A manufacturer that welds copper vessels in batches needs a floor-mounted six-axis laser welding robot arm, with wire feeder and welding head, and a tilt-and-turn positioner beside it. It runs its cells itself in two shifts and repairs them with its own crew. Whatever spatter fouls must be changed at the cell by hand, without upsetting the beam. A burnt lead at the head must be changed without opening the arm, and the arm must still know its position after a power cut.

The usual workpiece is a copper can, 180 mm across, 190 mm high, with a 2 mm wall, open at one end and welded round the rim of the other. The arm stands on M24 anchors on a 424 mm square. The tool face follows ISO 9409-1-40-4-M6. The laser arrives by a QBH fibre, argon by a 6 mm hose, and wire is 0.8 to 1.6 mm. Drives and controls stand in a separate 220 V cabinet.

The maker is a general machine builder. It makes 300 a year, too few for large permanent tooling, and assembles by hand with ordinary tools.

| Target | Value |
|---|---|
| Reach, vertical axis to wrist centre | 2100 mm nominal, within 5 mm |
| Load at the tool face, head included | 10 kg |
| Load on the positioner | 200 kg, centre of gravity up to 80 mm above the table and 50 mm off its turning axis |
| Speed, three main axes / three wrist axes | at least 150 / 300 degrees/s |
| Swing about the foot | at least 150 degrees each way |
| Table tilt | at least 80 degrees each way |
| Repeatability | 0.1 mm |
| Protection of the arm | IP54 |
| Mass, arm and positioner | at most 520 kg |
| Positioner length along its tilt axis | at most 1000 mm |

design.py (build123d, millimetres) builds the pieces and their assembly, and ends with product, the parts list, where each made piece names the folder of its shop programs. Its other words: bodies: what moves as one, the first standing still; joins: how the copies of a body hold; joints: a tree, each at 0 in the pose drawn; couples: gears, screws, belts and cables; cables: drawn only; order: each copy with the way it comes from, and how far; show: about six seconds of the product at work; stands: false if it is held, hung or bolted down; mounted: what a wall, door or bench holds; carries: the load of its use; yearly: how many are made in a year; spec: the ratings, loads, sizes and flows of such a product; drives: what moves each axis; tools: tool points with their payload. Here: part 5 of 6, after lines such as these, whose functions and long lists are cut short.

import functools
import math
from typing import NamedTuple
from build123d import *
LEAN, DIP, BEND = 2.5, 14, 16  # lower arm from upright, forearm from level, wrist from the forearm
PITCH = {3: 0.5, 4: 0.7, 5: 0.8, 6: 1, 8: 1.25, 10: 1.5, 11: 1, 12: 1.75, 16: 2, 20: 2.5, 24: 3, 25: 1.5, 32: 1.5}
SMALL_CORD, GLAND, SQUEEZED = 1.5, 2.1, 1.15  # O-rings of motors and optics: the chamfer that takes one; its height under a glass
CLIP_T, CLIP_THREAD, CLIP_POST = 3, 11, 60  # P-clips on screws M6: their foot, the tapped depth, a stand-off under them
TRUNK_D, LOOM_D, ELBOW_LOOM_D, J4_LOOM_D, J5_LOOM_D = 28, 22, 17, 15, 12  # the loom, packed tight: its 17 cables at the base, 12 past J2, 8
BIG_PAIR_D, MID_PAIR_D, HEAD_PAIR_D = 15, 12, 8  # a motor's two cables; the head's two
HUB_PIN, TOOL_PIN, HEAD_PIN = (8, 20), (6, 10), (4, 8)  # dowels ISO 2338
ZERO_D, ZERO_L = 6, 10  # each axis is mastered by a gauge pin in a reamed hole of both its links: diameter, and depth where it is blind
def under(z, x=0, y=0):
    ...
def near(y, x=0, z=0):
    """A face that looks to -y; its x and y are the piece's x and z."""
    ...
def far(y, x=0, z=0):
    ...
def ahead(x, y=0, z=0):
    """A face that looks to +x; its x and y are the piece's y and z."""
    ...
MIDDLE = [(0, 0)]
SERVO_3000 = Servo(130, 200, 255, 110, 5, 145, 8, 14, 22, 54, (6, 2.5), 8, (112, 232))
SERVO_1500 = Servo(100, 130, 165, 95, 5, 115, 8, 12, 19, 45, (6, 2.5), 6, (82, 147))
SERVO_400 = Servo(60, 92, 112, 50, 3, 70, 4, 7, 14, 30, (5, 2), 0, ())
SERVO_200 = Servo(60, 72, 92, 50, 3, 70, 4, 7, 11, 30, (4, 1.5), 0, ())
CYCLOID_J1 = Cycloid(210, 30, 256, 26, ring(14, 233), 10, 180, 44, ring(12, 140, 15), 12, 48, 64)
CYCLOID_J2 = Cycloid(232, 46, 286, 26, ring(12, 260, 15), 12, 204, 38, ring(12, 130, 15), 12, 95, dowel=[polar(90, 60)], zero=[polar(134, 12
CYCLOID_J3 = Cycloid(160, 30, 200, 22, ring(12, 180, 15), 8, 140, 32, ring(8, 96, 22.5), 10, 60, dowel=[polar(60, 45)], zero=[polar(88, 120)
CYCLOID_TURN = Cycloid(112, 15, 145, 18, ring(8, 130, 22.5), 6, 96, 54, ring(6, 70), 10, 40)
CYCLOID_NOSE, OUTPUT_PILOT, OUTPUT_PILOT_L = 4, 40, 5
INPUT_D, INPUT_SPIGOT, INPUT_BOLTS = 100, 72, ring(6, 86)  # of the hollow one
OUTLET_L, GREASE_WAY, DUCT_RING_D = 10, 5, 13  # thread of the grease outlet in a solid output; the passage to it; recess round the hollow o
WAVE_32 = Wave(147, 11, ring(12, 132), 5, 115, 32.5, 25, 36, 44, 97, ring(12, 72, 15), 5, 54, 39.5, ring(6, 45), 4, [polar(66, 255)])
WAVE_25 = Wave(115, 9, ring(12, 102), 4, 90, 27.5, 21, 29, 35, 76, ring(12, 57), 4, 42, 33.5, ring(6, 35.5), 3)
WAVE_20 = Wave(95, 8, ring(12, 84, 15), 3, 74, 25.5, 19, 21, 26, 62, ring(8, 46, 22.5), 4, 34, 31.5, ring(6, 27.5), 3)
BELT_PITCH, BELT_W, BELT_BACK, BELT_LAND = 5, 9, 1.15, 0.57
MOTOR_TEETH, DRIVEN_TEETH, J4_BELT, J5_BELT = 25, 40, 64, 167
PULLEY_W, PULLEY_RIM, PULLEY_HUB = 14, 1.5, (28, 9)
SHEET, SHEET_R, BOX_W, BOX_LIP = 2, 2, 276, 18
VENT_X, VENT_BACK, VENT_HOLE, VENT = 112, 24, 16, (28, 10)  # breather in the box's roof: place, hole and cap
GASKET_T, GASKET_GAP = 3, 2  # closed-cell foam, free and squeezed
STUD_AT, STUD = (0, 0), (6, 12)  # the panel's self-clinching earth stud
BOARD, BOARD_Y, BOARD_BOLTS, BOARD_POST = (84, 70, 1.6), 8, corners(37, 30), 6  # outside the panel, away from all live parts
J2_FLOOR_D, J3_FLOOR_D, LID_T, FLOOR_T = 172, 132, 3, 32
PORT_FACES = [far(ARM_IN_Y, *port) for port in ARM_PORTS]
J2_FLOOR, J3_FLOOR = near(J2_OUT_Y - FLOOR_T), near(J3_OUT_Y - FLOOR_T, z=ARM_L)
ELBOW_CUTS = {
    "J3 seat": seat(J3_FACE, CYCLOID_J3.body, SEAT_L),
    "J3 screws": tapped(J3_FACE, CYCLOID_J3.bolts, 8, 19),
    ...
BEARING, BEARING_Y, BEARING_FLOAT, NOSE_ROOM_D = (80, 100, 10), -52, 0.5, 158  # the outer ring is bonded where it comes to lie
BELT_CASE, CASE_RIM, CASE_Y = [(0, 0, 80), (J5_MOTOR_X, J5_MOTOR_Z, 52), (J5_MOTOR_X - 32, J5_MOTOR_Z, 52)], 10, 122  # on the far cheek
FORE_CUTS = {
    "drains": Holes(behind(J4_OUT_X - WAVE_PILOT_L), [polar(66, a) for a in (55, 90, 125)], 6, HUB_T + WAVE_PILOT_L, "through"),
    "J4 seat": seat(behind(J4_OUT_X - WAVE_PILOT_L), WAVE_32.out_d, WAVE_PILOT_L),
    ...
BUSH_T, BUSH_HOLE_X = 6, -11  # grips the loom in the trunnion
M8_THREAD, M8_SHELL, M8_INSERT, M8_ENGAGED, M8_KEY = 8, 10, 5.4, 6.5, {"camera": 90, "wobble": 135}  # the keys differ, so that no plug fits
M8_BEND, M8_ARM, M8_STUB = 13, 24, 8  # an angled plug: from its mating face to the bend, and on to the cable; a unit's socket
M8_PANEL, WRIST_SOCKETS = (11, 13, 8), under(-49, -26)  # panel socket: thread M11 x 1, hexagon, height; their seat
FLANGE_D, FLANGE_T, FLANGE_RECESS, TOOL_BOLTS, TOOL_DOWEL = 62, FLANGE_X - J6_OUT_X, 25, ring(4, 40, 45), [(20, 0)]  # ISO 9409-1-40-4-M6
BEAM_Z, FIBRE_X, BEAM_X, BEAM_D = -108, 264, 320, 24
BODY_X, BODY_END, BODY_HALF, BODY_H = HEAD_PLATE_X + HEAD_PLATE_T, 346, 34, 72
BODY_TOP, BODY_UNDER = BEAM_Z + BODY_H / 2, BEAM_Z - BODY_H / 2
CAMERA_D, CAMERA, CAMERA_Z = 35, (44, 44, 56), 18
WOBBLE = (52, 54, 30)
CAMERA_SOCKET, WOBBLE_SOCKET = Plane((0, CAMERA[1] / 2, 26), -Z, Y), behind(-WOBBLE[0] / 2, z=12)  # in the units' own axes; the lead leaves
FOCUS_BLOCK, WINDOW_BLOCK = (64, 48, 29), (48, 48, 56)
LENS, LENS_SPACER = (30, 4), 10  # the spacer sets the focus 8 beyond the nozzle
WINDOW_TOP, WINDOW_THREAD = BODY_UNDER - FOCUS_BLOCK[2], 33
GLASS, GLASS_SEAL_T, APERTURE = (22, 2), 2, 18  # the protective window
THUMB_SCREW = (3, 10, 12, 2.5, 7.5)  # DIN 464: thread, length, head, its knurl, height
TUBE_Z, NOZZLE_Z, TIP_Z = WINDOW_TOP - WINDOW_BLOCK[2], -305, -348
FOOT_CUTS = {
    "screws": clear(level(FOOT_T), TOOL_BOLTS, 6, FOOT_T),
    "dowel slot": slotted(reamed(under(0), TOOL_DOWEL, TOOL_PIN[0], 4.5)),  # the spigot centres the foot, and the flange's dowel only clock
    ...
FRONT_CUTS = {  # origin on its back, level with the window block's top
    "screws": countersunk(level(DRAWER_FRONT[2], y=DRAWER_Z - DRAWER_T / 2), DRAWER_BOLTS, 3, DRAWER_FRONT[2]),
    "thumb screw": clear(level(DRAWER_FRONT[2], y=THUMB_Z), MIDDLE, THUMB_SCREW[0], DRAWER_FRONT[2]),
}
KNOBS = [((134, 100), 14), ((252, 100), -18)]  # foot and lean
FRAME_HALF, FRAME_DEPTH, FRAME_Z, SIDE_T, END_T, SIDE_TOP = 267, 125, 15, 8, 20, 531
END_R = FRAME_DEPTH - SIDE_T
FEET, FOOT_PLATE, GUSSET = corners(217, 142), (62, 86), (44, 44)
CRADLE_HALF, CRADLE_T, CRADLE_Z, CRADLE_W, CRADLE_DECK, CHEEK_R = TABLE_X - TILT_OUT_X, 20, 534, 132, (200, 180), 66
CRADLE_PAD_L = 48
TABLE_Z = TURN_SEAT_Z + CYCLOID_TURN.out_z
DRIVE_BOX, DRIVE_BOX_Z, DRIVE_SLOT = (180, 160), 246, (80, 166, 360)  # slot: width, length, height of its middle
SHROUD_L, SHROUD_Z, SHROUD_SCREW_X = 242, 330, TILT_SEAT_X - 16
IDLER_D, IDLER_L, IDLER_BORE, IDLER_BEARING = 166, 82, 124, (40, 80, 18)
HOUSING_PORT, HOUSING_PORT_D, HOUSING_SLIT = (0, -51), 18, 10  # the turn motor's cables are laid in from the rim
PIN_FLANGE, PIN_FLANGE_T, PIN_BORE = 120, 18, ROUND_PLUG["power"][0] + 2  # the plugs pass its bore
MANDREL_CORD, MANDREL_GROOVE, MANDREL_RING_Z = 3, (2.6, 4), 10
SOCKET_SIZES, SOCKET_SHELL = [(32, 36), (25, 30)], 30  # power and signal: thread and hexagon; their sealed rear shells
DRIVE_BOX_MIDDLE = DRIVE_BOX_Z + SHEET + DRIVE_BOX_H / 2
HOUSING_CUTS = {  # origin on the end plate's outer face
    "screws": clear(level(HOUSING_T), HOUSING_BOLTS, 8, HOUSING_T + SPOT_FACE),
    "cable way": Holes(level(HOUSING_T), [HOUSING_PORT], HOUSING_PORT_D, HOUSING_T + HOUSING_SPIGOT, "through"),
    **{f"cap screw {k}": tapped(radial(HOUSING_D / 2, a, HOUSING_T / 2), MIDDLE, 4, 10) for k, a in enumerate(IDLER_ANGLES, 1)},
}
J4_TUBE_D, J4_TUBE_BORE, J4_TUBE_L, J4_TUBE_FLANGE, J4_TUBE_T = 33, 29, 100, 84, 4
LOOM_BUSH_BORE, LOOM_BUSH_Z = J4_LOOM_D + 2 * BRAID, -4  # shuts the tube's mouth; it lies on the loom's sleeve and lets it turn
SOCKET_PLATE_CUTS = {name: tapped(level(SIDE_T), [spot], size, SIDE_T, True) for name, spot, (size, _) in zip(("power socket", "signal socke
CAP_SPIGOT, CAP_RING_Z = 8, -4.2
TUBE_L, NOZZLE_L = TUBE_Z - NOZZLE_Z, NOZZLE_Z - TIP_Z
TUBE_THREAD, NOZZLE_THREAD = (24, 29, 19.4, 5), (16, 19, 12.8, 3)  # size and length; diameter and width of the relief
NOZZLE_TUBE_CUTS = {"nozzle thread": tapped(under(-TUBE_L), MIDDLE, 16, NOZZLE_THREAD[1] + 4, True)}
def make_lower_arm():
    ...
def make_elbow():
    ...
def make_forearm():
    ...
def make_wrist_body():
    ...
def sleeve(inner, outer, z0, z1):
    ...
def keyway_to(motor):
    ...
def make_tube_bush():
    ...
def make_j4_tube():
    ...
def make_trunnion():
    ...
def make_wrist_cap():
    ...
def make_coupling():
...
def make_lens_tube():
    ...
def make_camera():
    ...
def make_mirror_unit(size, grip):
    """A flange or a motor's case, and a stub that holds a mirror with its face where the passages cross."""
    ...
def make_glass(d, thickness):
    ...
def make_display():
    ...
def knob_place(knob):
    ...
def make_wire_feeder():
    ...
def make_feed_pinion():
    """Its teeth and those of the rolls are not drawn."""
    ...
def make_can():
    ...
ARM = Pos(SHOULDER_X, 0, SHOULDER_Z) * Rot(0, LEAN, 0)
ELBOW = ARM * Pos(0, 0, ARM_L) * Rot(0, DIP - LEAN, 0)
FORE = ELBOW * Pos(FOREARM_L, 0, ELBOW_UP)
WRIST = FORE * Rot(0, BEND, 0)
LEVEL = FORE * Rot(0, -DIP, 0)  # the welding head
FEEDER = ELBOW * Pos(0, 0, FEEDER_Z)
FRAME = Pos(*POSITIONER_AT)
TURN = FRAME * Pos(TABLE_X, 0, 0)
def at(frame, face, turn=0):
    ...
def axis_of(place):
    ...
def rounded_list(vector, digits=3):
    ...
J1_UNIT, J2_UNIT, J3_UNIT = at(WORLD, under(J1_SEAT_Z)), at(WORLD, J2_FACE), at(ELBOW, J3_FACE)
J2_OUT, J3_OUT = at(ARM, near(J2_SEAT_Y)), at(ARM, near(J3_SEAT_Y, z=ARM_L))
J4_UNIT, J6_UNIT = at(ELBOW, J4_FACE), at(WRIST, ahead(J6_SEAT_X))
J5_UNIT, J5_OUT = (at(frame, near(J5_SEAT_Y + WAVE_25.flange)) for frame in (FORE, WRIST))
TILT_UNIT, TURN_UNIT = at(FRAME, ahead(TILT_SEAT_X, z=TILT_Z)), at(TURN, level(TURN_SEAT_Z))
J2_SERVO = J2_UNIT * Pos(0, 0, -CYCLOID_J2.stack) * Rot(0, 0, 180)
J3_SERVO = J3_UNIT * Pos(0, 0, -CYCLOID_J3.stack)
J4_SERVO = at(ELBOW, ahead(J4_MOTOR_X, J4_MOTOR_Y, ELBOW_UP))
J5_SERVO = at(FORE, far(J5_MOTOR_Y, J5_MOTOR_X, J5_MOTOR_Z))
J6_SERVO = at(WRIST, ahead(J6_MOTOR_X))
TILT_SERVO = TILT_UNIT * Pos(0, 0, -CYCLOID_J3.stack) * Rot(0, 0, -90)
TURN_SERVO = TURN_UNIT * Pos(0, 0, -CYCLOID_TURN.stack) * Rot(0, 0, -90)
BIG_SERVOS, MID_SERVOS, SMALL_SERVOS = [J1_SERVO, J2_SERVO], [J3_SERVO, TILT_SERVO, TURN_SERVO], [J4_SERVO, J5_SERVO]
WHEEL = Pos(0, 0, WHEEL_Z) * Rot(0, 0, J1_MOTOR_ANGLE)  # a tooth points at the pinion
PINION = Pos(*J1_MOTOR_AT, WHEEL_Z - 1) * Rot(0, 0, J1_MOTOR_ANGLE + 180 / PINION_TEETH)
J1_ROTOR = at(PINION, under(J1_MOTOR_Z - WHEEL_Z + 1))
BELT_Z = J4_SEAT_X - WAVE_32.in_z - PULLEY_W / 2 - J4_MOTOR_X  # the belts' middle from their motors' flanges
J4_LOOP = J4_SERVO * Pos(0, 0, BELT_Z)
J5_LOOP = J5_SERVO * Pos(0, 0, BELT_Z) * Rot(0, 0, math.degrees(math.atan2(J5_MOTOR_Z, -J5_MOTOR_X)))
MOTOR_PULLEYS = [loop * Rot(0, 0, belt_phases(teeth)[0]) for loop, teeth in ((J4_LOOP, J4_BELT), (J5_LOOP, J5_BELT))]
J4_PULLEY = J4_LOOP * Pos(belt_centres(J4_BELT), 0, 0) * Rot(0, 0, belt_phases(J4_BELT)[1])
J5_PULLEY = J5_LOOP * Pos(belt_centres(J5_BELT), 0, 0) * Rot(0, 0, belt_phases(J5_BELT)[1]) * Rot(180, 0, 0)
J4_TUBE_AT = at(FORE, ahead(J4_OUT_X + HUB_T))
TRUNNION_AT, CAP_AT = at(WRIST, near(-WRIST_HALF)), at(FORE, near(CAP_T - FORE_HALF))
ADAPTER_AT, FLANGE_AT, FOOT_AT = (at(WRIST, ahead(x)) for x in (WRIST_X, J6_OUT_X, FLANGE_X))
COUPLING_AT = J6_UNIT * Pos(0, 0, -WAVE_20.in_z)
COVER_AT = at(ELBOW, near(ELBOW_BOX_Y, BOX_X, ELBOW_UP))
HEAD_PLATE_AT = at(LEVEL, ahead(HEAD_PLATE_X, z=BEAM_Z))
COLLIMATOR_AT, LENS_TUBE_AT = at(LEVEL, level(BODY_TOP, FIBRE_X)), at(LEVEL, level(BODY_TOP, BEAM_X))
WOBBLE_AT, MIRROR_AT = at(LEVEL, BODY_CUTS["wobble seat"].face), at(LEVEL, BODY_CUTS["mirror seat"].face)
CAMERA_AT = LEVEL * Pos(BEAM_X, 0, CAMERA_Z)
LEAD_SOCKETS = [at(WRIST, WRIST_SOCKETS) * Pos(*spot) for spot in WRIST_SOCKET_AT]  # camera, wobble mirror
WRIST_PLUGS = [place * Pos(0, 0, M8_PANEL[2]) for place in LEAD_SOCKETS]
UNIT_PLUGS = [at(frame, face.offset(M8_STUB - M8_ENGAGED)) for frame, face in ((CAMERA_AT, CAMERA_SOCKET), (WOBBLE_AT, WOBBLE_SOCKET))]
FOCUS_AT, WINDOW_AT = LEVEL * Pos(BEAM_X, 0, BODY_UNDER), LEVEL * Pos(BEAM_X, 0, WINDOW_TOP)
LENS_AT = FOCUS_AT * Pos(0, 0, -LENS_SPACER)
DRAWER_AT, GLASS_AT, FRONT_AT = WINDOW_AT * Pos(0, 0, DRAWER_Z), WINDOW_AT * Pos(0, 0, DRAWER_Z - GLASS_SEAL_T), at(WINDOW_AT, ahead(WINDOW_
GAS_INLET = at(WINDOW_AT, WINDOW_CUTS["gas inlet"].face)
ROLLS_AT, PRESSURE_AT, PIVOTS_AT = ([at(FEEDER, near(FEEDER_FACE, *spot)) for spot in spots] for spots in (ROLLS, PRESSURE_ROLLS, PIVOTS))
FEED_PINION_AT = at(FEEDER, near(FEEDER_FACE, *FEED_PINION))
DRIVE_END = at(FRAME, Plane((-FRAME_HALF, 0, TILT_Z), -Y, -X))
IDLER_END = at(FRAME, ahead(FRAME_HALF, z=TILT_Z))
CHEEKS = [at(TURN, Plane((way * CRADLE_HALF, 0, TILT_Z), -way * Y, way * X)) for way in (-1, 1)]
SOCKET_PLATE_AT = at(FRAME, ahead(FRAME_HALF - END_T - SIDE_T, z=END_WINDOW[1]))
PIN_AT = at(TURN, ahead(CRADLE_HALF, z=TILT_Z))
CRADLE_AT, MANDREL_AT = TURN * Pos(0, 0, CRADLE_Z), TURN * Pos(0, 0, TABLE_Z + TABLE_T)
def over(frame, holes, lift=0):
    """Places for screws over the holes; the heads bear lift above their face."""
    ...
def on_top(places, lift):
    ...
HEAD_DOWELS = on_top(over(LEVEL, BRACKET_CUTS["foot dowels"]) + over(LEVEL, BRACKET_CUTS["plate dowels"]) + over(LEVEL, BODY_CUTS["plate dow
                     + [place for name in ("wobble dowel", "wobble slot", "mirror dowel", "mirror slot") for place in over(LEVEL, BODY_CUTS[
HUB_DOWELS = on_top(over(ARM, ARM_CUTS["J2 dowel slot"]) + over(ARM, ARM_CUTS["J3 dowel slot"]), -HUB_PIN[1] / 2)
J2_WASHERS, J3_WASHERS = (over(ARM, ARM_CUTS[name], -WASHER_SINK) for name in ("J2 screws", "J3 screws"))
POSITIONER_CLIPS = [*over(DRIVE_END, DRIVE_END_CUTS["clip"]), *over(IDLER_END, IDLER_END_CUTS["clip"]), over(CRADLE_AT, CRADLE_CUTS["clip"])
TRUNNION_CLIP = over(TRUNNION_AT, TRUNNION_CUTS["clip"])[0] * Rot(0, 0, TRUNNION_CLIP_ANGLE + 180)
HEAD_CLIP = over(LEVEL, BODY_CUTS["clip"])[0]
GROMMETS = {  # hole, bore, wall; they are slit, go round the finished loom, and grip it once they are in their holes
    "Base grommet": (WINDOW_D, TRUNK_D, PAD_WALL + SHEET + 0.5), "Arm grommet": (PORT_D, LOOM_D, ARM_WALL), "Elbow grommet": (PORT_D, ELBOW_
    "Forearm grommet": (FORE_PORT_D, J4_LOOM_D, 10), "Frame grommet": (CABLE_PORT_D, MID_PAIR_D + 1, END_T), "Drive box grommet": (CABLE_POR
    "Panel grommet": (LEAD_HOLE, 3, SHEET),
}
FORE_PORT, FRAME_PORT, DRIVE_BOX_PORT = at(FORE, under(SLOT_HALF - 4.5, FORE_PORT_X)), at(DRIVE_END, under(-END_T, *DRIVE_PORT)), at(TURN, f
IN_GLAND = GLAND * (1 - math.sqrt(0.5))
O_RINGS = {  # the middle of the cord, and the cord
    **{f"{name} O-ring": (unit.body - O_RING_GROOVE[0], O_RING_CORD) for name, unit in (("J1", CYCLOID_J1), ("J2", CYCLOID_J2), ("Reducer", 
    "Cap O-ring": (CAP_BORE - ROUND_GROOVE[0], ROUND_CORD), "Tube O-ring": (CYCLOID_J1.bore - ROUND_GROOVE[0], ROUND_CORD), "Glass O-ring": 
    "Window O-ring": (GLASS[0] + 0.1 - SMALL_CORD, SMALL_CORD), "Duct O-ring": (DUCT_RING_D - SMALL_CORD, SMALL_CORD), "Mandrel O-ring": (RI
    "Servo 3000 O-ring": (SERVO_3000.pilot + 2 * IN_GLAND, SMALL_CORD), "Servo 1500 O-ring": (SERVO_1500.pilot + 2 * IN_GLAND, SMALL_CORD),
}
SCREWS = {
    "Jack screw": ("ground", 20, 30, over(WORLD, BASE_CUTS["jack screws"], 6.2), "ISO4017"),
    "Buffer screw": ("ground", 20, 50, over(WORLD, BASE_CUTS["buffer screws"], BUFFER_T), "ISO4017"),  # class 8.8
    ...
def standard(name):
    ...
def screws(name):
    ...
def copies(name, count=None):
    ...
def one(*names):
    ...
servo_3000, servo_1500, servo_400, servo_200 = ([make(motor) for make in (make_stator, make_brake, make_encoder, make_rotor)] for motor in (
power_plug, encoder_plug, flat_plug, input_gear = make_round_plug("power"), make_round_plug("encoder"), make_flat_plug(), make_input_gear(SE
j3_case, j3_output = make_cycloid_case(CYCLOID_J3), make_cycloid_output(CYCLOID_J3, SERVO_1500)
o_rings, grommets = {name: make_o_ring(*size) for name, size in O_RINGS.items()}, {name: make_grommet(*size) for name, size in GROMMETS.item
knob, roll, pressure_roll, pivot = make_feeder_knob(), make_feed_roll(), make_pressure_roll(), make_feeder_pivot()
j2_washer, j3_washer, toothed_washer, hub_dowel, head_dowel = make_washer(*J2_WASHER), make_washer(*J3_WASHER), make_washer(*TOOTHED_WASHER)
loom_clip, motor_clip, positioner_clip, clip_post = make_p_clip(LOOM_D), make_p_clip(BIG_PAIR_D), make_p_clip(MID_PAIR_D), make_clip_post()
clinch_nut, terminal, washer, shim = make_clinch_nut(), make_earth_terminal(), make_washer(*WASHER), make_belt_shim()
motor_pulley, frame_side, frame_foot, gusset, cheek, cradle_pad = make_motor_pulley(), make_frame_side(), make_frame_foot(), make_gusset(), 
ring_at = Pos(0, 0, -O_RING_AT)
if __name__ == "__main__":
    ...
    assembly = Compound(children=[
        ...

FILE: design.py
        J2_OUT * make_cycloid_output(CYCLOID_J2, SERVO_3000),  # J2 reducer output-1
        J2_SERVO * make_input_gear(SERVO_3000),  # J2 input gear-1
        J2_UNIT * ring_at * o_rings["J2 O-ring"],  # J2 O-ring-1
        ARM * make_lower_arm(),  # Lower arm-1
        *[place * hub_dowel for place in HUB_DOWELS],  # Hub dowel
        *[place * j2_washer for place in J2_WASHERS],  # J2 washer
        *[place * j3_washer for place in J3_WASHERS],  # J3 washer
        at(ARM, J2_FLOOR) * make_j2_lid(),  # J2 lid-1
        at(ARM, J3_FLOOR) * make_j3_lid(),  # J3 lid-1
        *[at(ARM, face) * grommets["Arm grommet"] for face in PORT_FACES],  # Arm grommet
        over(ELBOW, ELBOW_CUTS["port"])[0] * grommets["Elbow grommet"],  # Elbow grommet-1
        ELBOW * make_elbow(),  # Elbow-1
        COVER_AT * make_cover_gasket(),  # Cover gasket-1
        COVER_AT * make_elbow_cover(),  # Elbow cover-1
        J3_UNIT * j3_case,  # J3 reducer case-1
        J3_OUT * j3_output,  # J3 reducer output-1
        J3_SERVO * input_gear,  # J3 input gear-1
        *[place * ring_at * o_rings["Reducer O-ring"] for place in (J3_UNIT, TILT_UNIT)],  # Reducer O-ring
        J4_UNIT * make_wave_housing(WAVE_32),  # J4 reducer housing-1
        J4_UNIT * make_wave_output(WAVE_32),  # J4 reducer output-1
        J4_PULLEY * Pos(0, 0, PULLEY_W / 2 + WAVE_32.in_z) * make_wave_input(WAVE_32),  # J4 reducer input-1
        J4_PULLEY * make_driven_pulley(WAVE_32),  # J4 pulley-1
        J4_LOOP * make_belt(J4_BELT),  # J4 belt-1
        J4_SERVO * make_j4_mount(),  # J4 motor mount-1
        *[place * shim for place in over(ELBOW, ELBOW_CUTS["mount screws"])],  # Belt shim
        *[place * motor_pulley for place in MOTOR_PULLEYS],  # Motor pulley
        FEEDER * make_wire_feeder(),  # Wire feeder-1
        *[place * roll for place in ROLLS_AT],  # Feed roll
        *[place * pressure_roll for place in PRESSURE_AT],  # Pressure roll
        *[place * pivot for place in PIVOTS_AT],  # Feeder pivot
        FEED_PINION_AT * make_feed_pinion(),  # Feed pinion-1
        *[FEEDER * knob_place(spot) * knob for spot in KNOBS],  # Feeder knob
        FORE * make_forearm(),  # Forearm-1
        J4_TUBE_AT * make_j4_tube(),  # J4 tube-1
        at(J4_TUBE_AT, under(-J4_TUBE_L)) * make_tube_bush(),  # Tube bush-1
        J4_TUBE_AT * Pos(0, 0, LOOM_BUSH_Z) * make_cable_bush(J4_TUBE_BORE, LOOM_BUSH_BORE),  # Loom bush-1
        FORE_PORT * grommets["Forearm grommet"],  # Forearm grommet-1
        J5_UNIT * make_wave_housing(WAVE_25),  # J5 reducer housing-1
        J5_OUT * make_wave_output(WAVE_25),  # J5 reducer output-1
        J5_PULLEY * Pos(0, 0, PULLEY_W / 2 + WAVE_25.in_z) * make_wave_input(WAVE_25),  # J5 reducer input-1
        J5_PULLEY * make_driven_pulley(WAVE_25),  # J5 pulley-1
        J5_LOOP * make_belt(J5_BELT),  # J5 belt-1
        J5_SERVO * make_j5_plate(),  # J5 motor plate-1
        over(FORE, FORE_CUTS["J5 zero"])[0] * make_zero_plug(),  # Zero plug-1
        at(FORE, near(CASE_Y + GASKET_T)) * make_belt_gasket(),  # Belt gasket-1
        at(FORE, near(CASE_Y + GASKET_GAP + LID_T)) * make_belt_lid(),  # Belt lid-1
        at(FORE, near(BEARING_Y)) * make_bearing_ring(BEARING, True),  # Fork bearing outer ring-1
        at(FORE, near(BEARING_Y)) * make_bearing_ring(BEARING, False),  # Fork bearing inner ring-1
        TRUNNION_AT * make_trunnion(),  # Trunnion-1
        TRUNNION_AT * Pos(0, 0, -BUSH_T / 2) * make_trunnion_bush(),  # Trunnion bush-1
        TRUNNION_CLIP * make_p_clip(J5_LOOM_D),  # Trunnion clip-1
        CAP_AT * make_wrist_cap(),  # Wrist cap-1
        CAP_AT * Pos(0, 0, CAP_RING_Z) * o_rings["Cap O-ring"],  # Cap O-ring-1
        WRIST * make_wrist_body(),  # Wrist body-1
        LEAD_SOCKETS[0] * make_wrist_socket("camera"),  # Camera wrist socket-1
        LEAD_SOCKETS[1] * make_wrist_socket("wobble"),  # Wobble wrist socket-1
        WRIST_PLUGS[0] * make_lead_plug("camera", True),  # Camera wrist plug-1
        WRIST_PLUGS[1] * make_lead_plug("wobble", True),  # Wobble wrist plug-1
        ADAPTER_AT * make_j6_adapter(),  # J6 adapter-1
        J6_UNIT * make_wave_housing(WAVE_20),  # J6 reducer housing-1
        J6_UNIT * make_wave_output(WAVE_20),  # J6 reducer output-1
        J6_UNIT * make_wave_input(WAVE_20),  # J6 reducer input-1
        COUPLING_AT * make_coupling(),  # J6 coupling-1
        FLANGE_AT * make_tool_flange(),  # Tool flange-1
        FOOT_AT * Pos(*TOOL_DOWEL[0], -6) * make_dowel(*TOOL_PIN),  # Tool dowel-1
        *[place * head_dowel for place in HEAD_DOWELS],  # Head dowel
        over(FOOT_AT, FOOT_CUTS["zero pin"], 0.5 - HEAD_PIN[1] / 2)[0] * head_dowel,  # Zero pin-1
        FOOT_AT * make_bracket_foot(),  # Bracket foot-1
        LEVEL * make_head_bracket(),  # Head bracket-1
        HEAD_PLATE_AT * make_head_plate(),  # Head plate-1
        LEVEL * make_head_body(),  # Head body-1
        COLLIMATOR_AT * make_collimator(),  # Collimator-1
        LENS_TUBE_AT * make_lens_tube(),  # Lens tube-1
        CAMERA_AT * make_camera(),  # Camera-1
        UNIT_PLUGS[0] * make_lead_plug("camera", False),  # Camera plug-1
        UNIT_PLUGS[1] * make_lead_plug("wobble", False),  # Wobble plug-1
        WOBBLE_AT * make_mirror_unit(WOBBLE, 24),  # Wobble mirror-1
        MIRROR_AT * make_mirror_unit((46, 46, 6), 6),  # Turning mirror-1
        at(LEVEL, ahead(BODY_END, z=BEAM_Z)) * make_display(),  # Head display-1
        FOCUS_AT * make_focus_block(),  # Focus block-1
        FOCUS_AT * sleeve(LENS[0] - 4, LENS[0], -LENS_SPACER, 0),  # Lens spacer-1
        LENS_AT * make_glass(*LENS),  # Focusing lens-1
        WINDOW_AT * make_window_block(),  # Window block-1
        LENS_AT * Pos(0, 0, -LENS[1] - SQUEEZED / 2) * o_rings["Glass O-ring"],  # Glass O-ring-1
        DRAWER_AT * make_window_drawer(),  # Window drawer-1
        DRAWER_AT * make_drawer_lid(),  # Drawer lid-1
        FRONT_AT * make_drawer_front(),  # Drawer front-1
        over(FRONT_AT, FRONT_CUTS["thumb screw"])[0] * make_thumb_screw(),  # Thumb screw-1
        GLASS_AT * make_washer(APERTURE, GLASS[0], GLASS_SEAL_T),  # Window ring-1
        GLASS_AT * make_glass(*GLASS),  # Protective window-1
        GLASS_AT * Pos(0, 0, -GLASS[1] - SQUEEZED / 2) * o_rings["Window O-ring"],  # Window O-ring-1
        HEAD_CLIP * make_p_clip(HEAD_PAIR_D),  # Head clip-1
        GAS_INLET * make_gas_fitting(),  # Gas fitting-1
        LEVEL * Pos(BEAM_X, 0, TUBE_Z) * make_nozzle_tube(),  # Nozzle tube-1
        LEVEL * Pos(BEAM_X, 0, NOZZLE_Z) * make_nozzle(),  # Nozzle-1
        *[at(FRAME, near(y)) * frame_side for y in (-END_R, FRAME_DEPTH)],  # Frame side
        FRAME * Pos(0, 0, FRAME_Z) * make_frame_floor(),  # Frame floor-1
        DRIVE_END * make_drive_end(),  # Drive end-1
        IDLER_END * make_idler_end(),  # Idler end-1
        *[FRAME * Pos(x, y) * Rot(0, 0, 180 * (y < 0)) * frame_foot for x, y in FEET],  # Frame foot
        *[FRAME * Pos(x, 0) * Rot(0, 0, 180 * (y < 0)) * ahead(u, FRAME_DEPTH, FRAME_Z).location * gusset for x, y in FEET for u in (-FOOT_PLATE[0] / 2, FOOT_PLATE[0] / 2 - SIDE_T)],  # Gusset
        *[TURN * Rot(0, 0, turn) * far(-SIDE_T / 2, CRADLE_T - CRADLE_HALF, CRADLE_Z - SIDE_T).location * gusset for turn in (0, 180)],  # Gusset
        SOCKET_PLATE_AT * make_socket_plate(),  # Socket plate-1
        over(SOCKET_PLATE_AT, SOCKET_PLATE_CUTS["power socket"])[0] * make_socket(*SOCKET_SIZES[0]),  # Positioner socket-1
        over(SOCKET_PLATE_AT, SOCKET_PLATE_CUTS["signal socket"])[0] * make_socket(*SOCKET_SIZES[1]),  # Positioner signal socket-1
        *[place * positioner_clip for place in POSITIONER_CLIPS],  # Positioner clip
        FRAME_PORT * grommets["Frame grommet"],  # Frame grommet-1
        TILT_UNIT * j3_case,  # Tilt reducer case-1
        TILT_UNIT * j3_output,  # Tilt reducer output-1
        TILT_SERVO * input_gear,  # Tilt input gear-1
        TILT_UNIT * make_tilt_adapter(),  # Tilt adapter-1
        DRIVE_END * make_shroud(),  # Shroud-1
        DRIVE_END * Pos(0, 0, SHROUD_L - SHEET) * make_shroud_end(),  # Shroud end-1
        FRAME * Pos(-FRAME_HALF - (SHROUD_L - SHEET + 1) / 2, 0, SHROUD_Z) * Rot(0, 0, 90) * make_shroud_floor(),  # Shroud floor-1
        IDLER_END * make_idler_housing(),  # Idler housing-1
        over(IDLER_END, HOUSING_CUTS["cable way"], -4)[0] * make_cable_bush(HOUSING_PORT_D, 13),  # Housing bush-1
        *[place * washer for place in over(IDLER_END, HOUSING_CUTS["screws"])],  # Housing washer
        IDLER_END * make_bearing_ring(IDLER_BEARING, True),  # Idler bearing outer ring-1
        IDLER_END * make_bearing_ring(IDLER_BEARING, False),  # Idler bearing inner ring-1
        IDLER_END * make_idler_cap(),  # Idler cap-1
        PIN_AT * make_idler_pin(),  # Idler pin-1
        PIN_AT * make_cable_bush(PIN_BORE, 13),  # Pin bush-1
        CRADLE_AT * make_cradle_plate(),  # Cradle plate-1
        *[place * cheek for place in CHEEKS],  # Cradle cheek
        *[CRADLE_AT * Pos(way * (CRADLE_HALF - CRADLE_T - CRADLE_PAD_L / 2), 0, -SIDE_T) * cradle_pad for way in (-1, 1)],  # Cradle pad
        TURN_UNIT * make_cycloid_case(CYCLOID_TURN),  # Turn reducer case-1
        TURN_UNIT * make_cycloid_output(CYCLOID_TURN, SERVO_1500),  # Turn reducer output-1
        TURN_SERVO * input_gear,  # Turn input gear-1
        TURN_UNIT * ring_at * o_rings["Turn O-ring"],  # Turn O-ring-1
        TURN_UNIT * make_turn_adapter(),  # Turn adapter-1
        TURN * make_drive_box(),  # Drive box-1
        at(TURN, near(DRIVE_BOX[1] / 2, z=DRIVE_BOX_MIDDLE)) * make_drive_box_back(),  # Drive box back-1
        DRIVE_BOX_PORT * grommets["Drive box grommet"],  # Drive box grommet-1
        TURN * Pos(0, 0, DRIVE_BOX_Z) * make_drive_box_floor(),  # Drive box floor-1
        TURN * Pos(0, 0, TABLE_Z) * make_table(),  # Table-1
        MANDREL_AT * make_mandrel(),  # Mandrel-1
        MANDREL_AT * Pos(0, 0, MANDREL_RING_Z) * o_rings["Mandrel O-ring"],  # Mandrel O-ring-1
        MANDREL_AT * make_can(),  # Workpiece-1

        *[place * servo_3000[0] for place in BIG_SERVOS],  # Servo 3000 stator
        *[place * servo_3000[1] for place in BIG_SERVOS],  # Servo 3000 brake
        *[place * servo_3000[2] for place in BIG_SERVOS],  # Servo 3000 encoder
        *[place * servo_3000[3] for place in (J1_ROTOR, J2_SERVO)],  # Servo 3000 rotor
        *[at(place, plug_faces(SERVO_3000)[0]) * power_plug for place in BIG_SERVOS],  # Servo 3000 power plug
        *[at(place, plug_faces(SERVO_3000)[1]) * encoder_plug for place in BIG_SERVOS],  # Servo 3000 encoder plug
        *[place * o_rings["Servo 3000 O-ring"] for place in on_top(BIG_SERVOS, IN_GLAND)],  # Servo 3000 O-ring
        *[place * o_rings["Servo 1500 O-ring"] for place in on_top(MID_SERVOS, IN_GLAND)],  # Servo 1500 O-ring
        *[place * servo_1500[0] for place in MID_SERVOS],  # Servo 1500 stator
        *[place * servo_1500[1] for place in MID_SERVOS],  # Servo 1500 brake
        *[place * servo_1500[2] for place in MID_SERVOS],  # Servo 1500 encoder
        *[place * servo_1500[3] for place in MID_SERVOS],  # Servo 1500 rotor
        *[at(place, plug_faces(SERVO_1500)[0]) * power_plug for place in MID_SERVOS],  # Servo 1500 power plug
        *[at(place, plug_faces(SERVO_1500)[1]) * encoder_plug for place in MID_SERVOS],  # Servo 1500 encoder plug
        *[place * servo_400[0] for place in SMALL_SERVOS],  # Servo 400 stator
        *[place * servo_400[1] for place in SMALL_SERVOS],  # Servo 400 brake
        *[place * servo_400[2] for place in SMALL_SERVOS],  # Servo 400 encoder
        *[place * Pos(0, 0, -BELT_Z) * servo_400[3] for place in MOTOR_PULLEYS],  # Servo 400 rotor
        *[at(place, plug_faces(SERVO_400)[0]) * flat_plug for place in SMALL_SERVOS],  # Servo 400 power plug
        *[at(place, plug_faces(SERVO_400)[1]) * flat_plug for place in SMALL_SERVOS],  # Servo 400 encoder plug
        J6_SERVO * servo_200[0],  # Servo 200 stator-1
        J6_SERVO * servo_200[1],  # Servo 200 brake-1
        J6_SERVO * servo_200[2],  # Servo 200 encoder-1
        J6_SERVO * servo_200[3],  # Servo 200 rotor-1
        at(J6_SERVO, plug_faces(SERVO_200)[0]) * flat_plug,  # Servo 200 power plug-1
        at(J6_SERVO, plug_faces(SERVO_200)[1]) * flat_plug,  # Servo 200 encoder plug-1
        *screws("Jack screw"),  # Jack screw
        *screws("Buffer screw"),  # Buffer screw
        *screws("J1 carrier screw"),  # J1 carrier screw
        *screws("J1 tube screw"),  # J1 tube screw
        *screws("Box screw"),  # Box screw
        *screws("Base earth screw"),  # Base earth screw
        *screws("Panel screw"),  # Panel screw
        *screws("Battery cover screw"),  # Battery cover screw
        *screws("Connector screw"),  # Connector screw
        *screws("Board screw"),  # Board screw
        *screws("J1 case screw"),  # J1 case screw
        *screws("Wheel screw"),  # Wheel screw
        *screws("Pinion screw"),  # Pinion screw
        *screws("J1 motor screw"),  # J1 motor screw
        *screws("Hood screw"),  # Hood screw
        *screws("Turret plug"),  # Turret plug
        *screws("Turret clip screw"),  # Turret clip screw
        *screws("Turret earth screw"),  # Turret earth screw
        *screws("J2 case screw"),  # J2 case screw
        *screws("J2 gear screw"),  # J2 gear screw
        *screws("J2 motor screw"),  # J2 motor screw
        *screws("J2 output screw"),  # J2 output screw
        *screws("J2 lid screw"),  # J2 lid screw
        *screws("J3 output screw"),  # J3 output screw
        *screws("J3 lid screw"),  # J3 lid screw
        *screws("Arm earth screw"),  # Arm earth screw
        *screws("Arm plug"),  # Arm plug
        *screws("Elbow plug"),  # Elbow plug
        *screws("Pad plug"),  # Pad plug
        *screws("Elbow clip screw"),  # Elbow clip screw
        *screws("J3 case screw"),  # J3 case screw
        *screws("J3 gear screw"),  # J3 gear screw
        *screws("J3 motor screw"),  # J3 motor screw
        *screws("J4 case screw"),  # J4 case screw
        *screws("J4 pulley screw"),  # J4 pulley screw
        *screws("J4 set screw"),  # J4 set screw
        *screws("J4 motor screw"),  # J4 motor screw
        *screws("Mount screw"),  # Mount screw
        *screws("Cover screw"),  # Cover screw
        *screws("Feeder screw"),  # Feeder screw
        *screws("J4 output screw"),  # J4 output screw
        *screws("J5 case screw"),  # J5 case screw
        *screws("J5 pulley screw"),  # J5 pulley screw
        *screws("J5 set screw"),  # J5 set screw
        *screws("J5 motor screw"),  # J5 motor screw
        *screws("J5 plate screw"),  # J5 plate screw
        *screws("Belt lid screw"),  # Belt lid screw
        *screws("Cap screw"),  # Cap screw
        *screws("J5 output screw"),  # J5 output screw
        *screws("Trunnion screw"),  # Trunnion screw
        *screws("Trunnion clip screw"),  # Trunnion clip screw
        *screws("Adapter screw"),  # Adapter screw
        *screws("J6 case screw"),  # J6 case screw
        *screws("J6 motor screw"),  # J6 motor screw
        *screws("Coupling screw"),  # Coupling screw
        *screws("Flange screw"),  # Flange screw
        *screws("Foot screw"),  # Foot screw
        *screws("Bracket screw"),  # Bracket screw
        *screws("Head plate screw"),  # Head plate screw
        *screws("Head body screw"),  # Head body screw
        *screws("Collimator screw"),  # Collimator screw
        *screws("Lens tube screw"),  # Lens tube screw
        *screws("Wobble screw"),  # Wobble screw
        *screws("Mirror screw"),  # Mirror screw
        *screws("Focus screw"),  # Focus screw
        *screws("Focus block screw"),  # Focus block screw
        *screws("Drawer screw"),  # Drawer screw
        *screws("Drawer lid screw"),  # Drawer lid screw
        *screws("Head clip screw"),  # Head clip screw
        *screws("Frame earth screw"),  # Frame earth screw
        *screws("Frame clip screw"),  # Frame clip screw
        *screws("Tilt plug"),  # Tilt plug
        *screws("Tilt case screw"),  # Tilt case screw
        *screws("Tilt gear screw"),  # Tilt gear screw
        *screws("Tilt motor screw"),  # Tilt motor screw
        *screws("Shroud screw"),  # Shroud screw
        *screws("Housing screw"),  # Housing screw
        *screws("Idler cap screw"),  # Idler cap screw
        *screws("Socket plate screw"),  # Socket plate screw
        *screws("Tilt output screw"),  # Tilt output screw
        *screws("Pin screw"),  # Pin screw
        *screws("Cradle plug"),  # Cradle plug
        *screws("Cradle clip screw"),  # Cradle clip screw
        *screws("Turn plug"),  # Turn plug
        *screws("Turn case screw"),  # Turn case screw
        *screws("Turn gear screw"),  # Turn gear screw
        *screws("Turn motor screw"),  # Turn motor screw
        *screws("Drive box screw"),  # Drive box screw
        *screws("Table screw"),  # Table screw
        *screws("Table plug"),  # Table plug
        *screws("Mandrel screw"),  # Mandrel screw
    ])

# ================================================================ the product
RED, BLACK, SLATE, EARTH_WIRE = "#b3121b paint", "#232324 paint", "#1a1d2a paint", "#5a8a2a plastic"
IRON, ALLOY, BILLET, STEEL, SHEET_STEEL = "cast iron", "aluminium A356", "aluminium 6061-T6", "mild steel S235", "steel DC01"


def made(name, material, finish, **more):
    return {name: {"folder": name.lower().replace(" ", "_"), "material": material, "finish": finish, **more}}


def bought(name, what, material, finish, grams, **more):
    return {name: {"bought": what, "material": material, "finish": finish, "grams": grams, **more}}


def threads(spots, size, z0, z1, male=False, pitch=None):
    return [{"male": male, "d": size, "pitch": pitch or PITCH[size], "from": [*spot, z0], "to": [*spot, z1]} for spot in spots]


def servo(watts, motor, rating, grams):
    what, name = f"AC servo motor {watts} W 220 V, {rating}, frame {motor.frame}, with 24 V brake, 23-bit absolute encoder and mating plugs", f"Servo {watts}"
    end = {"threads": threads(MIDDLE, motor.end_screw, motor.reach, motor.reach - 3 * motor.end_screw)} if motor.end_screw else {}
    return {**bought(f"{name} stator", what, "aluminium", BLACK, round(0.55 * grams)), **bought(f"{name} brake", what, "steel", BLACK, round(0.2 * grams)),
            **bought(f"{name} encoder", what, "PA6-GF30", "black plastic", round(0.03 * grams)), **bought(f"{name} rotor", what, "steel", "bright steel", round(0.22 * grams), **end),
            **bought(f"{name} power plug", what, "PA6-GF30", "black plastic", 60 if motor.sockets else 6), **bought(f"{name} encoder plug", what, "PA6-GF30", "black plastic", 30 if motor.sockets else 5)}


def servo_copies(watts, k):
    return [f"Servo {watts} {part}-{k}" for part in ("stator", "brake", "encoder", "power plug", "encoder plug")]


def whole_servo(watts, k):
    return servo_copies(watts, k) + [f"Servo {watts} rotor-{k}"]


def output_threads(unit):
    return threads(unit.out_bolts, unit.out_screw, unit.out_z, unit.out_z - output_thread(unit))


def cycloid(axis, unit, rating, grams, finish):
    what, end = f"two-stage cycloidal reducer with input gear and grease outlet, {rating}", unit.out_z + OUTPUT_PILOT_L
    return {**bought(f"{axis} reducer case", what, "alloy steel", finish, round(0.4 * grams)), **bought(f"{axis} reducer output", what, "alloy steel", "grey steel", round(0.57 * grams), threads=output_threads(unit) + threads(MIDDLE, 8, end, end - OUTLET_L)),
            **bought(f"{axis} input gear", what, "alloy steel", "bright steel", 420 if unit is CYCLOID_J2 else 290)}


def wave(axis, unit, rating, grams, finish):
    what = f"sealed strain wave reducer with through bore of {unit.bore} and tapped input flange, size {rating}"
    return {**bought(f"{axis} reducer housing", what, "alloy steel", finish, grams[0]), **bought(f"{axis} reducer output", what, "bearing steel", "bright steel", grams[1], threads=output_threads(unit)),
            **bought(f"{axis} reducer input", what, "alloy steel", "bright steel", grams[2], threads=threads(unit.in_bolts, unit.in_screw, -unit.in_z, 1.5 * unit.in_screw + 0.5 - unit.in_z))}


def o_ring(d, cord):
    return {"bought": f"O-ring {math.floor(d - cord)} x {cord}, NBR", "material": "rubber NBR", "finish": "black rubber", "grams": round(d * cord * cord / 330, 1)}


def grommet(hole, bore, wall):
    return {"bought": f"split rubber grommet, hole {hole}, bore {bore}, wall {wall}", "material": "rubber CR", "finish": "black rubber", "grams": round((hole ** 2 - bore ** 2) * (wall + 8) / 1000) or 0.6}


def dowel(name, pin, **more):
    return {name: {"bought": f"ISO2338 {pin[0]}x{pin[1]}", **more}}


def cable_bush(name, hole, bore, grams):
    return bought(name, f"split rubber cable bush, hole {hole}, bore {bore}, 12 long", "rubber CR", "black rubber", grams)


def p_clip(name, d):
    return bought(name, f"cushioned cable clamp for a bundle of {d}, screw M6", "steel", "zinc steel", 5 + d // 2)


def head_lead(unit, coding):
    thread, _, height = M8_PANEL
    return {**bought(f"{unit} wrist socket", f"sealed panel connector M8, female, {coding}, front mount on a thread M11 x 1, can be turned to position", "brass", "nickel", 9,
                     threads=threads(MIDDLE, thread, 0, -height, True) + threads(MIDDLE, M8_THREAD, height, height - M8_ENGAGED, pitch=1)),
            **bought(f"{unit} wrist plug", f"moulded angled plug M8 of a screened cordset, male, {coding}", "PA6", "black plastic", 6, threads=threads(MIDDLE, M8_THREAD, 0, -M8_ENGAGED, True, 1)),
            **bought(f"{unit} plug", f"moulded angled plug M8 of a screened cordset, female, {coding}", "PA6", "black plastic", 6, threads=threads(MIDDLE, M8_THREAD, 0, M8_ENGAGED, pitch=1))}


def socket_thread(face):
    return [{"male": True, "d": M8_THREAD, "pitch": 1, "from": rounded_list(face.offset(M8_STUB).origin), "to": rounded_list(face.offset(M8_STUB - M8_ENGAGED).origin)}]


J1_REDUCER = "hollow two-stage cycloidal reducer with centre gear, size 120 C, 36.75 to 1, 1176 N m, 2940 N m peak, tilting moment 3920 N m, 7840 N m momentary"
FEEDER_UNIT = "wire feeder with two geared pairs of rolls, worm gearbox, motor 24 V 60 W, 0.8 to 1.6 mm wire"
PIECES = {
    **made("Base", IRON, BLACK), **made("Turret", "ductile iron", RED), **made("Lower arm", ALLOY, RED), **made("Elbow", ALLOY, RED), **made("Forearm", ALLOY, RED), **made("Wrist body", ALLOY, BLACK),
    **made("Box wall", SHEET_STEEL, BLACK), **made("Box side", SHEET_STEEL, BLACK), **made("Box panel", SHEET_STEEL, BLACK), **made("Battery board", "FR4", "green plastic"),
    **made("Hood band", SHEET_STEEL, RED), **made("Hood top", STEEL, RED), **made("J1 tube", "steel C45", "blackened steel"),
    **made("Centre wheel", "case-hardening steel 16MnCr5", "steel"), **made("Pinion", "case-hardening steel 16MnCr5", "steel"),
    **made("J2 lid", "aluminium 5052-H32", RED), **made("J3 lid", "aluminium 5052-H32", RED), **made("Belt lid", "aluminium 5052-H32", RED), **made("Elbow cover", "ABS V0", "#2a2a2b plastic"),
    **made("J4 motor mount", BILLET, "aluminium"), **made("J4 tube", BILLET, "aluminium"), **made("J5 motor plate", BILLET, "aluminium"), **made("Trunnion", "steel C45", "steel"),
    **made("Wrist cap", BILLET, BLACK), **made("J6 adapter", BILLET, BLACK), **made("J6 coupling", "steel C45", "steel"), **made("Tool flange", "stainless steel 304", "stainless steel"),
    **made("Bracket foot", BILLET, "aluminium"), **made("Head bracket", BILLET, "aluminium"), **made("Head plate", BILLET, "aluminium"), **made("Head body", BILLET, "aluminium"),
    **made("Focus block", BILLET, "aluminium"), **made("Window block", BILLET, "aluminium", threads=threads(MIDDLE, 24, -WINDOW_BLOCK[2], WINDOW_THREAD - WINDOW_BLOCK[2])),
    **made("Nozzle tube", "stainless steel 304", "stainless steel", threads=threads(MIDDLE, 24, TUBE_THREAD[1], TUBE_THREAD[3], True) + threads(MIDDLE, 16, -TUBE_L, NOZZLE_TUBE_CUTS["nozzle thread"].depth - TUBE_L)),
    **made("Nozzle", "copper", "copper", threads=threads(MIDDLE, 16, NOZZLE_THREAD[1], NOZZLE_THREAD[3], True)),
    **made("Frame side", STEEL, SLATE), **made("Frame floor", STEEL, SLATE), **made("Drive end", STEEL, SLATE), **made("Idler end", STEEL, SLATE), **made("Frame foot", STEEL, SLATE), **made("Gusset", STEEL, SLATE),
    **made("Socket plate", STEEL, SLATE), **made("Tilt adapter", BILLET, "aluminium"), **made("Shroud", SHEET_STEEL, SLATE), **made("Shroud end", SHEET_STEEL, SLATE), **made("Shroud floor", SHEET_STEEL, SLATE),
    **made("Idler housing", BILLET, "aluminium"), **made("Idler cap", SHEET_STEEL, SLATE), **made("Idler pin", "steel C45", "blackened steel"), **made("Cradle plate", STEEL, SLATE), **made("Cradle cheek", STEEL, SLATE),
    **made("Turn adapter", BILLET, "aluminium"), **made("Drive box", SHEET_STEEL, SLATE), **made("Drive box back", SHEET_STEEL, SLATE), **made("Drive box floor", SHEET_STEEL, SLATE), **made("Table", STEEL, "blackened steel"), **made("Mandrel", BILLET, "aluminium"),
    **made("Cradle pad", STEEL, SLATE), **made("Box rim", SHEET_STEEL, BLACK), **made("Panel gasket", "foam", "black rubber"), **made("Battery gasket", "foam", "black rubber"), **made("Battery cover", "ABS V0", "#2a2a2b plastic"),
    **made("Trunnion bush", "rubber CR", "black rubber"), **made("Window drawer", BILLET, "aluminium"), **made("Drawer front", BILLET, "aluminium"),
    **made("Drawer lid", BILLET, "aluminium"), **made("J1 buffer", STEEL, BLACK), **made("J1 cable guide", "acetal (POM)", "black plastic"), **made("Tube bush", "acetal (POM)", "black plastic"),
    **made("Cover gasket", "foam", "black rubber"), **made("Belt gasket", "foam", "black rubber"),
    **servo(3000, SERVO_3000, "14.3 N m, 43 N m peak, 4000 rpm, high-speed winding of 0.8 N m per ampere", 13500), **servo(1500, SERVO_1500, "4.8 N m, 14.3 N m peak, 5000 rpm", 5600),
    **servo(400, SERVO_400, "1.27 N m, 3.8 N m peak, 6000 rpm", 1500), **servo(200, SERVO_200, "0.64 N m, 1.9 N m peak, 6000 rpm", 1150),
    **bought("J1 reducer case", J1_REDUCER, "alloy steel", "grey steel", 7500), **bought("J1 reducer carrier", J1_REDUCER, "alloy steel", "grey steel", 10400, threads=output_threads(CYCLOID_J1)),
    **bought("J1 reducer input", J1_REDUCER, "alloy steel", "bright steel", 1600, threads=threads(INPUT_BOLTS, 6, -CYCLOID_J1.stack, 14 - CYCLOID_J1.stack)),
    **cycloid("J2", CYCLOID_J2, "129 to 1, 1568 N m, 3920 N m peak", 26400, RED), **cycloid("J3", CYCLOID_J3, "121 to 1, 600 N m, 1500 N m peak", 9300, RED),
    **cycloid("Tilt", CYCLOID_J3, "121 to 1, 600 N m, 1500 N m peak", 9300, "grey steel"), **cycloid("Turn", CYCLOID_TURN, "121 to 1, 167 N m, 412 N m peak", 4700, "grey steel"),
    **wave("J4", WAVE_32, "32, 50 to 1, 76 N m", (3060, 900, 400), "grey steel"), **wave("J5", WAVE_25, "25, 50 to 1, 39 N m", (1428, 420, 200), "grey steel"), **wave("J6", WAVE_20, "20, 50 to 1, 25 N m", (938, 276, 120), "blackened steel"),
    **{name: o_ring(*size) for name, size in O_RINGS.items()}, **{name: grommet(*size) for name, size in GROMMETS.items()},
    **bought("J1 seal", "rotary shaft seal 60 x 80 x 8, type A, nbr", "rubber NBR", "black rubber", 39),
    **bought("Motor pulley", "timing pulley HTD 5M, 25 teeth, 9 mm belt, bore 14, keyway", "aluminium 6061", "aluminium", 50,
             threads=[{"male": False, "d": 4, "pitch": PITCH[4], "from": [r, 0, -(PULLEY_W + PULLEY_HUB[1]) / 2], "to": [PULLEY_HUB[0] / 2, 0, -(PULLEY_W + PULLEY_HUB[1]) / 2]} for r in [keyway_to(SERVO_400)]]),
    **bought("J4 pulley", "timing pulley HTD 5M, 40 teeth, 9 mm belt, one flange, bore 36, six holes", "aluminium 6061", "aluminium", 75),
    **bought("J5 pulley", "timing pulley HTD 5M, 40 teeth, 9 mm belt, one flange, bore 20, six holes", "aluminium 6061", "aluminium", 100),
    **bought("J4 belt", f"timing belt round-tooth 5 mm, 9 wide, endless, {J4_BELT * BELT_PITCH} long, {J4_BELT} teeth", "rubber", "black rubber", 10, flexible=True),
    **bought("J5 belt", f"timing belt round-tooth 5 mm, 9 wide, endless, {J5_BELT * BELT_PITCH} long, {J5_BELT} teeth", "rubber", "black rubber", 26, flexible=True),
    **bought("Fork bearing outer ring", "thin section ball bearing 80 x 100 x 10, sealed", "bearing steel", "bright steel", 90), **bought("Fork bearing inner ring", "thin section ball bearing 80 x 100 x 10, sealed", "bearing steel", "bright steel", 60),
    **bought("Idler bearing outer ring", "ball bearing 6208-2RS, 40 x 80 x 18", "bearing steel", "bright steel", 240), **bought("Idler bearing inner ring", "ball bearing 6208-2RS, 40 x 80 x 18", "bearing steel", "bright steel", 130),
    **bought("Pinion washer", "shaft end washer 8.4 x 30 x 3", "steel", "zinc steel", 15), **dowel("Tool dowel", TOOL_PIN), **dowel("Hub dowel", HUB_PIN), **dowel("Head dowel", HEAD_PIN), **dowel("Zero pin", HEAD_PIN, finish="blackened steel"),
    **bought("J2 washer", "heavy washer DIN 7349 M12, 13 x 30 x 6, hardened to 300 HV", "alloy steel", "blackened steel", 27), **bought("J3 washer", "heavy washer DIN 7349 M10, 10.5 x 25 x 4, hardened to 300 HV", "alloy steel", "blackened steel", 13),
    **bought("Toothed washer", "toothed lock washer DIN 6798 A M6, 6.4 x 11 x 0.7", "steel", "zinc steel", 0.3),
    **bought("Thumb screw", "knurled thumb screw M3 x 10, with collar, head 12 x 7.5", "stainless steel 303", "blackened steel", 3.7, threads=threads(MIDDLE, THUMB_SCREW[0], 0, -THUMB_SCREW[1], True)),
    **bought("Grease nipple", "grease nipple M8, straight", "steel", "zinc steel", 6, threads=threads(MIDDLE, 8, 0, -8, True)),
    **p_clip("Loom clip", LOOM_D), **p_clip("Motor clip", BIG_PAIR_D), **p_clip("Positioner clip", MID_PAIR_D), **p_clip("Head clip", HEAD_PAIR_D), **p_clip("Trunnion clip", J5_LOOM_D),
    **bought("Clip post", "male-female hexagon standoff M6 x 60 + 10, 10 across flats, brass", "brass", "brass", 44, threads=threads(MIDDLE, 6, -1.5, -10, True) + threads(MIDDLE, 6, CLIP_POST, CLIP_POST - 12)),
    **cable_bush("Pin bush", PIN_BORE, 13, 11), **cable_bush("Housing bush", HOUSING_PORT_D, 13, 2), **cable_bush("Loom bush", J4_TUBE_BORE, round(LOOM_BUSH_BORE), 8),
    **bought("Zero plug", f"rubber blanking plug with head, hole {ZERO_D}", "rubber CR", "black rubber", 0.5),
    **head_lead("Camera", "A-coded, 8 poles, 30 V 1.5 A"), **head_lead("Wobble", "B-coded, 5 poles, 30 V 3 A"),
    **bought("Box vent", f"snap-in breather with membrane, hole {VENT_HOLE}", "rubber CR", "black rubber", 8),
    **bought("Earth terminal", "bare crimp ring terminal M6, 1.5-2.5 mm2", "copper, tinned", "tin", 1), "Earth stud": {"bought": f"STUD M{STUD[0]}x{STUD[1]}"}, "Earth nut": {"bought": f"ISO4032 M{STUD[0]}"},
    **bought("Belt shim", "pack of slotted shims for M5, in steps of 0.1", "steel", "bright steel", 3), "Housing washer": {"bought": "ISO7089 M8"}, "Clinch nut": {"bought": "CLINCH M4"},
    **bought("Base connector", "heavy-duty modular bulkhead connector, power inlet, size 24 B, keyed, 500 V: 6 poles 70 A, 3 poles 40 A, 40 poles 16 A and leading earth", "aluminium", "grey paint", 380),
    **bought("Base signal connector", "heavy-duty bulkhead connector for signals, size 10 B, keyed, 50 poles and screen, 50 V 4 A", "aluminium", "grey paint", 170),
    **bought("Positioner socket", "round panel connector, power inlet, keyed, 630 V: 6 poles 30 A, 4 poles 10 A and leading earth, thread M32 x 1.5, sealed rear shell with cable gland", "brass", "blackened steel", 170,
             threads=threads(MIDDLE, SOCKET_SIZES[0][0], 0, -SIDE_T, True)),
    **bought("Positioner signal socket", "round panel connector M23 for signals, keyed, 12 poles and screen, thread M25 x 1.5, sealed rear shell with cable gland", "brass", "blackened steel", 110,
             threads=threads(MIDDLE, SOCKET_SIZES[1][0], 0, -SIDE_T, True)),
    "Board post": {"bought": f"STANDOFF M3x{BOARD_POST + SHEET}"},
    **bought("Wire feeder", FEEDER_UNIT, "aluminium", BLACK, 3200,
             threads=[{"male": True, "d": 6, "pitch": PITCH[6], "from": rounded_list((place * Pos(0, 0, 26)).position), "to": rounded_list((place * Pos(0, 0, 6)).position)} for place in map(knob_place, KNOBS)]),
    **bought("Pressure roll", FEEDER_UNIT, "steel", "blackened steel", 40), **bought("Feed pinion", FEEDER_UNIT, "steel", "blackened steel", 60), **bought("Feeder pivot", FEEDER_UNIT, "steel", "zinc steel", 3),
    **bought("Feed roll", FEEDER_UNIT, "steel", "zinc steel", 230), **bought("Feeder knob", FEEDER_UNIT, "PA6", "#b3121b plastic", 14, threads=threads(MIDDLE, 6, 6, 30)),
    **bought("Collimator", "water-cooled collimator f 60 with QBH fibre socket", "aluminium", "aluminium", 520),
    **bought("Lens tube", "camera lens tube with C mount", "aluminium", "aluminium", 170, threads=threads(MIDDLE, 25.4, CAMERA_Z - BODY_TOP, CAMERA_Z - BODY_TOP + 4, True, 0.794)),
    **bought("Camera", "seam camera with C mount and M8 connector", "aluminium", "aluminium", 140, threads=threads(MIDDLE, 25.4, 0, 6, pitch=0.794) + socket_thread(CAMERA_SOCKET)),
    **bought("Wobble mirror", "galvanometer mirror unit with two dowel holes and M8 connector", "aluminium", "aluminium", 260, threads=socket_thread(WOBBLE_SOCKET)),
    **bought("Turning mirror", "dichroic mirror cartridge with two dowel holes", "aluminium", "aluminium", 80),
    **bought("Head display", "self-adhesive status window 40 x 26", "PC", "black plastic", 2),
    **bought("Lens spacer", "lens spacer ring 30 x 26 x 10, anodised aluminium", "aluminium", "aluminium", 5),
    **bought("Focusing lens", "focusing lens 30 x 4, f 200, fused silica", "glass", "clear", 6), **bought("Protective window", "protective window 22 x 2, fused silica", "glass", "clear", 2),
    **bought("Window ring", "PTFE pressure ring 18 x 22 x 2", "PTFE", "white plastic", 0.5),
    **bought("Gas fitting", "push-in fitting M5 for 6 mm hose", "brass", "blackened steel", 6, threads=threads(MIDDLE, 5, 0, -5, True)),
    **bought("Workpiece", "copper can 180 x 190", "copper", "copper", 2360, prop=True),
    **{name: {"bought": f"{standard(name)} M{row[1]}x{row[2]}", "finish": "stainless steel" if row[0] == "tool" else "zinc steel" if "earth" in name or name == "Box screw" else "blackened steel"} for name, row in SCREWS.items()},
}

# ---------------------------------------------------------------- bodies and joints
HEAD_PIECES = one("Bracket foot", "Head bracket", "Head plate", "Head body", "Collimator", "Lens tube", "Camera", "Wobble mirror", "Turning mirror", "Head display", "Focus block", "Lens spacer", "Focusing lens", "Window block", "Protective window", "Gas fitting", "Nozzle tube", "Nozzle", "Head clip",
                  "Glass O-ring", "Window drawer", "Drawer lid", "Drawer front", "Thumb screw", "Window ring", "Window O-ring", "Zero pin", "Camera plug", "Wobble plug") + copies("Head dowel", len(HEAD_DOWELS))
BODIES = {
    "ground": one("Base", "J1 reducer carrier"),
    "turret": one("Turret", "J1 seal", "Loom clip", "Clip post", "Hood band", "Hood top", "J1 reducer case", "J1 O-ring", "Duct O-ring", "J2 reducer case", "J2 O-ring") + copies("Grease nipple", 2) + copies("Motor clip", 2) + ["Earth terminal-5", "Toothed washer-5"]
              + copies("Servo 3000 O-ring", 2) + servo_copies(3000, 1) + servo_copies(3000, 2),
    "J1 wheel": one("J1 reducer input", "Centre wheel"),
    "J1 rotor": one("Servo 3000 rotor", "Pinion", "Pinion washer"),
    "J2 rotor": ["Servo 3000 rotor-2", "J2 input gear-1"],
    "lower arm": one("Lower arm", "J2 reducer output", "J3 reducer output", "J2 lid", "J3 lid") + copies("Arm grommet", 2) + ["Earth terminal-2", "Toothed washer-2"]
                 + copies("Hub dowel", 2) + copies("J2 washer", len(J2_WASHERS)) + copies("J3 washer", len(J3_WASHERS)),
    "elbow": one("Elbow", "Elbow cover", "Cover gasket", "J3 reducer case", "Reducer O-ring", "J4 reducer housing", "J4 belt", "J4 motor mount", "Wire feeder", "Elbow grommet", "Servo 1500 O-ring") + ["Grease nipple-3", "Loom clip-2", "Clip post-2"]
             + copies("Belt shim", 2) + copies("Feeder knob", 2) + copies("Feeder pivot", 2) + servo_copies(1500, 1) + servo_copies(400, 1),
    "J3 rotor": one("Servo 1500 rotor", "J3 input gear"),
    "J4 rotor": one("Servo 400 rotor", "Motor pulley"),
    "J4 input": one("J4 reducer input", "J4 pulley"),
    "feed roll": ["Feed roll-2"],
    "rear roll": ["Feed roll-1"],
    "feed pinion": ["Feed pinion-1"],
    "pressure roll": ["Pressure roll-2"],
    "rear pressure roll": ["Pressure roll-1"],
    "forearm": one("Forearm", "J4 reducer output", "J4 tube", "Tube bush", "Loom bush", "J5 reducer housing", "J5 belt", "J5 motor plate", "Zero plug", "Belt gasket", "Belt lid", "Fork bearing outer ring", "Wrist cap", "Cap O-ring", "Forearm grommet") + servo_copies(400, 2),
    "J5 rotor": ["Servo 400 rotor-2", "Motor pulley-2"],
    "J5 input": one("J5 reducer input", "J5 pulley"),
    "wrist": one("Wrist body", "J5 reducer output", "Trunnion", "Trunnion bush", "Fork bearing inner ring", "J6 adapter", "J6 reducer housing", "Trunnion clip", "Camera wrist socket", "Wobble wrist socket", "Camera wrist plug", "Wobble wrist plug")
             + servo_copies(200, 1),
    "J6 rotor": one("Servo 200 rotor", "J6 coupling", "J6 reducer input"),
    "tool": one("J6 reducer output", "Tool flange", "Tool dowel") + HEAD_PIECES,
    "tilt rotor": ["Servo 1500 rotor-2", "Tilt input gear-1"],
    "cradle": one("Cradle plate", "Tilt reducer output", "Idler pin", "Pin bush", "Idler bearing inner ring", "Turn reducer case", "Turn O-ring", "Turn adapter", "Drive box", "Drive box back", "Drive box floor", "Drive box grommet")
              + copies("Cradle cheek", 2) + copies("Cradle pad", 2) + ["Gusset-9", "Gusset-10", "Positioner clip-3", "Servo 1500 O-ring-3"] + servo_copies(1500, 3),
    "turn rotor": ["Servo 1500 rotor-3", "Turn input gear-1"],
    "table": one("Table", "Turn reducer output", "Mandrel", "Mandrel O-ring", "Workpiece"),
}
for screw_name, screw_row in SCREWS.items():
    BODIES[screw_row[0]] += copies(screw_name)


def hinge(name, on, moves, place, span=None, way=1, **more):
    return {"name": name, "type": "hinge", "on": on, "moves": moves, "at": rounded_list(place.position), "axis": rounded_list(axis_of(place) * way, 6), **({"range": span} if span else {}), **more}


# The ranges count from the pose as drawn; J2, J3 and J5 count forward and down. The controller's monitored limits end them, and keep the arm clear of the floor
# and the positioner, and the head clear of the forearm. With this head J5 ends at 70 upward: the fibre's plug, 150 long, and a bend of 100 behind it then clear the forearm by 60.
# Only J1 has a stop, at 172.5 each way. Its leaf stays elastic to 11 kN, and the drive's peak torque gives 9. It takes the 1150 J of arm, load and rotor at full reach
# and speed by bending 47 to 58 mm at 24 to 29 kN, and is then replaced; that puts 62 kN on a screw that shears at 118, and 130 MPa on the section of the turret's dog.
TURNED_AWAY = {"J1": -60}  # from the positioner, which stands within the arm's reach
JOINTS = [
    hinge("J1", "ground", "turret", J1_UNIT, [-170, 170], -1), hinge("J2", "turret", "lower arm", J2_UNIT, [-70 - LEAN, 155 - LEAN], -1, after=TURNED_AWAY),
    hinge("J3", "lower arm", "elbow", J3_UNIT, [-150 - DIP + LEAN, 75 - DIP + LEAN], -1, after=TURNED_AWAY), hinge("J4", "elbow", "forearm", J4_UNIT, [-190, 190]),
    hinge("J5", "forearm", "wrist", J5_UNIT, [-70 - BEND, 135 - BEND], -1), hinge("J6", "wrist", "tool", J6_UNIT, [-360, 360]),
    hinge("tilt", "ground", "cradle", TILT_UNIT, [-90, 90]), hinge("turn", "cradle", "table", TURN_UNIT, [-360, 360]),
    hinge("J1 wheel", "turret", "J1 wheel", WHEEL), hinge("J1 rotor", "turret", "J1 rotor", PINION), hinge("J2 rotor", "turret", "J2 rotor", J2_SERVO, way=-1), hinge("J3 rotor", "elbow", "J3 rotor", J3_SERVO, way=-1),
    hinge("J4 input", "elbow", "J4 input", J4_PULLEY), hinge("J4 rotor", "elbow", "J4 rotor", MOTOR_PULLEYS[0]), hinge("J5 input", "forearm", "J5 input", J5_PULLEY, way=-1), hinge("J5 rotor", "forearm", "J5 rotor", MOTOR_PULLEYS[1]),
    hinge("J6 rotor", "wrist", "J6 rotor", J6_SERVO), hinge("tilt rotor", "ground", "tilt rotor", TILT_SERVO), hinge("turn rotor", "cradle", "turn rotor", TURN_SERVO),
    hinge("feed", "elbow", "feed roll", ROLLS_AT[1], way=-1), hinge("rear roll", "elbow", "rear roll", ROLLS_AT[0], way=-1), hinge("feed pinion", "elbow", "feed pinion", FEED_PINION_AT, way=-1),
    hinge("pressure roll", "elbow", "pressure roll", PRESSURE_AT[1], way=-1), hinge("rear pressure roll", "elbow", "rear pressure roll", PRESSURE_AT[0], way=-1),
]


def geared(follows, drive, ratio, first, second):
    return {"follows": follows, "drive": drive, "ratio": ratio, "between": [first, second], "unit": True}
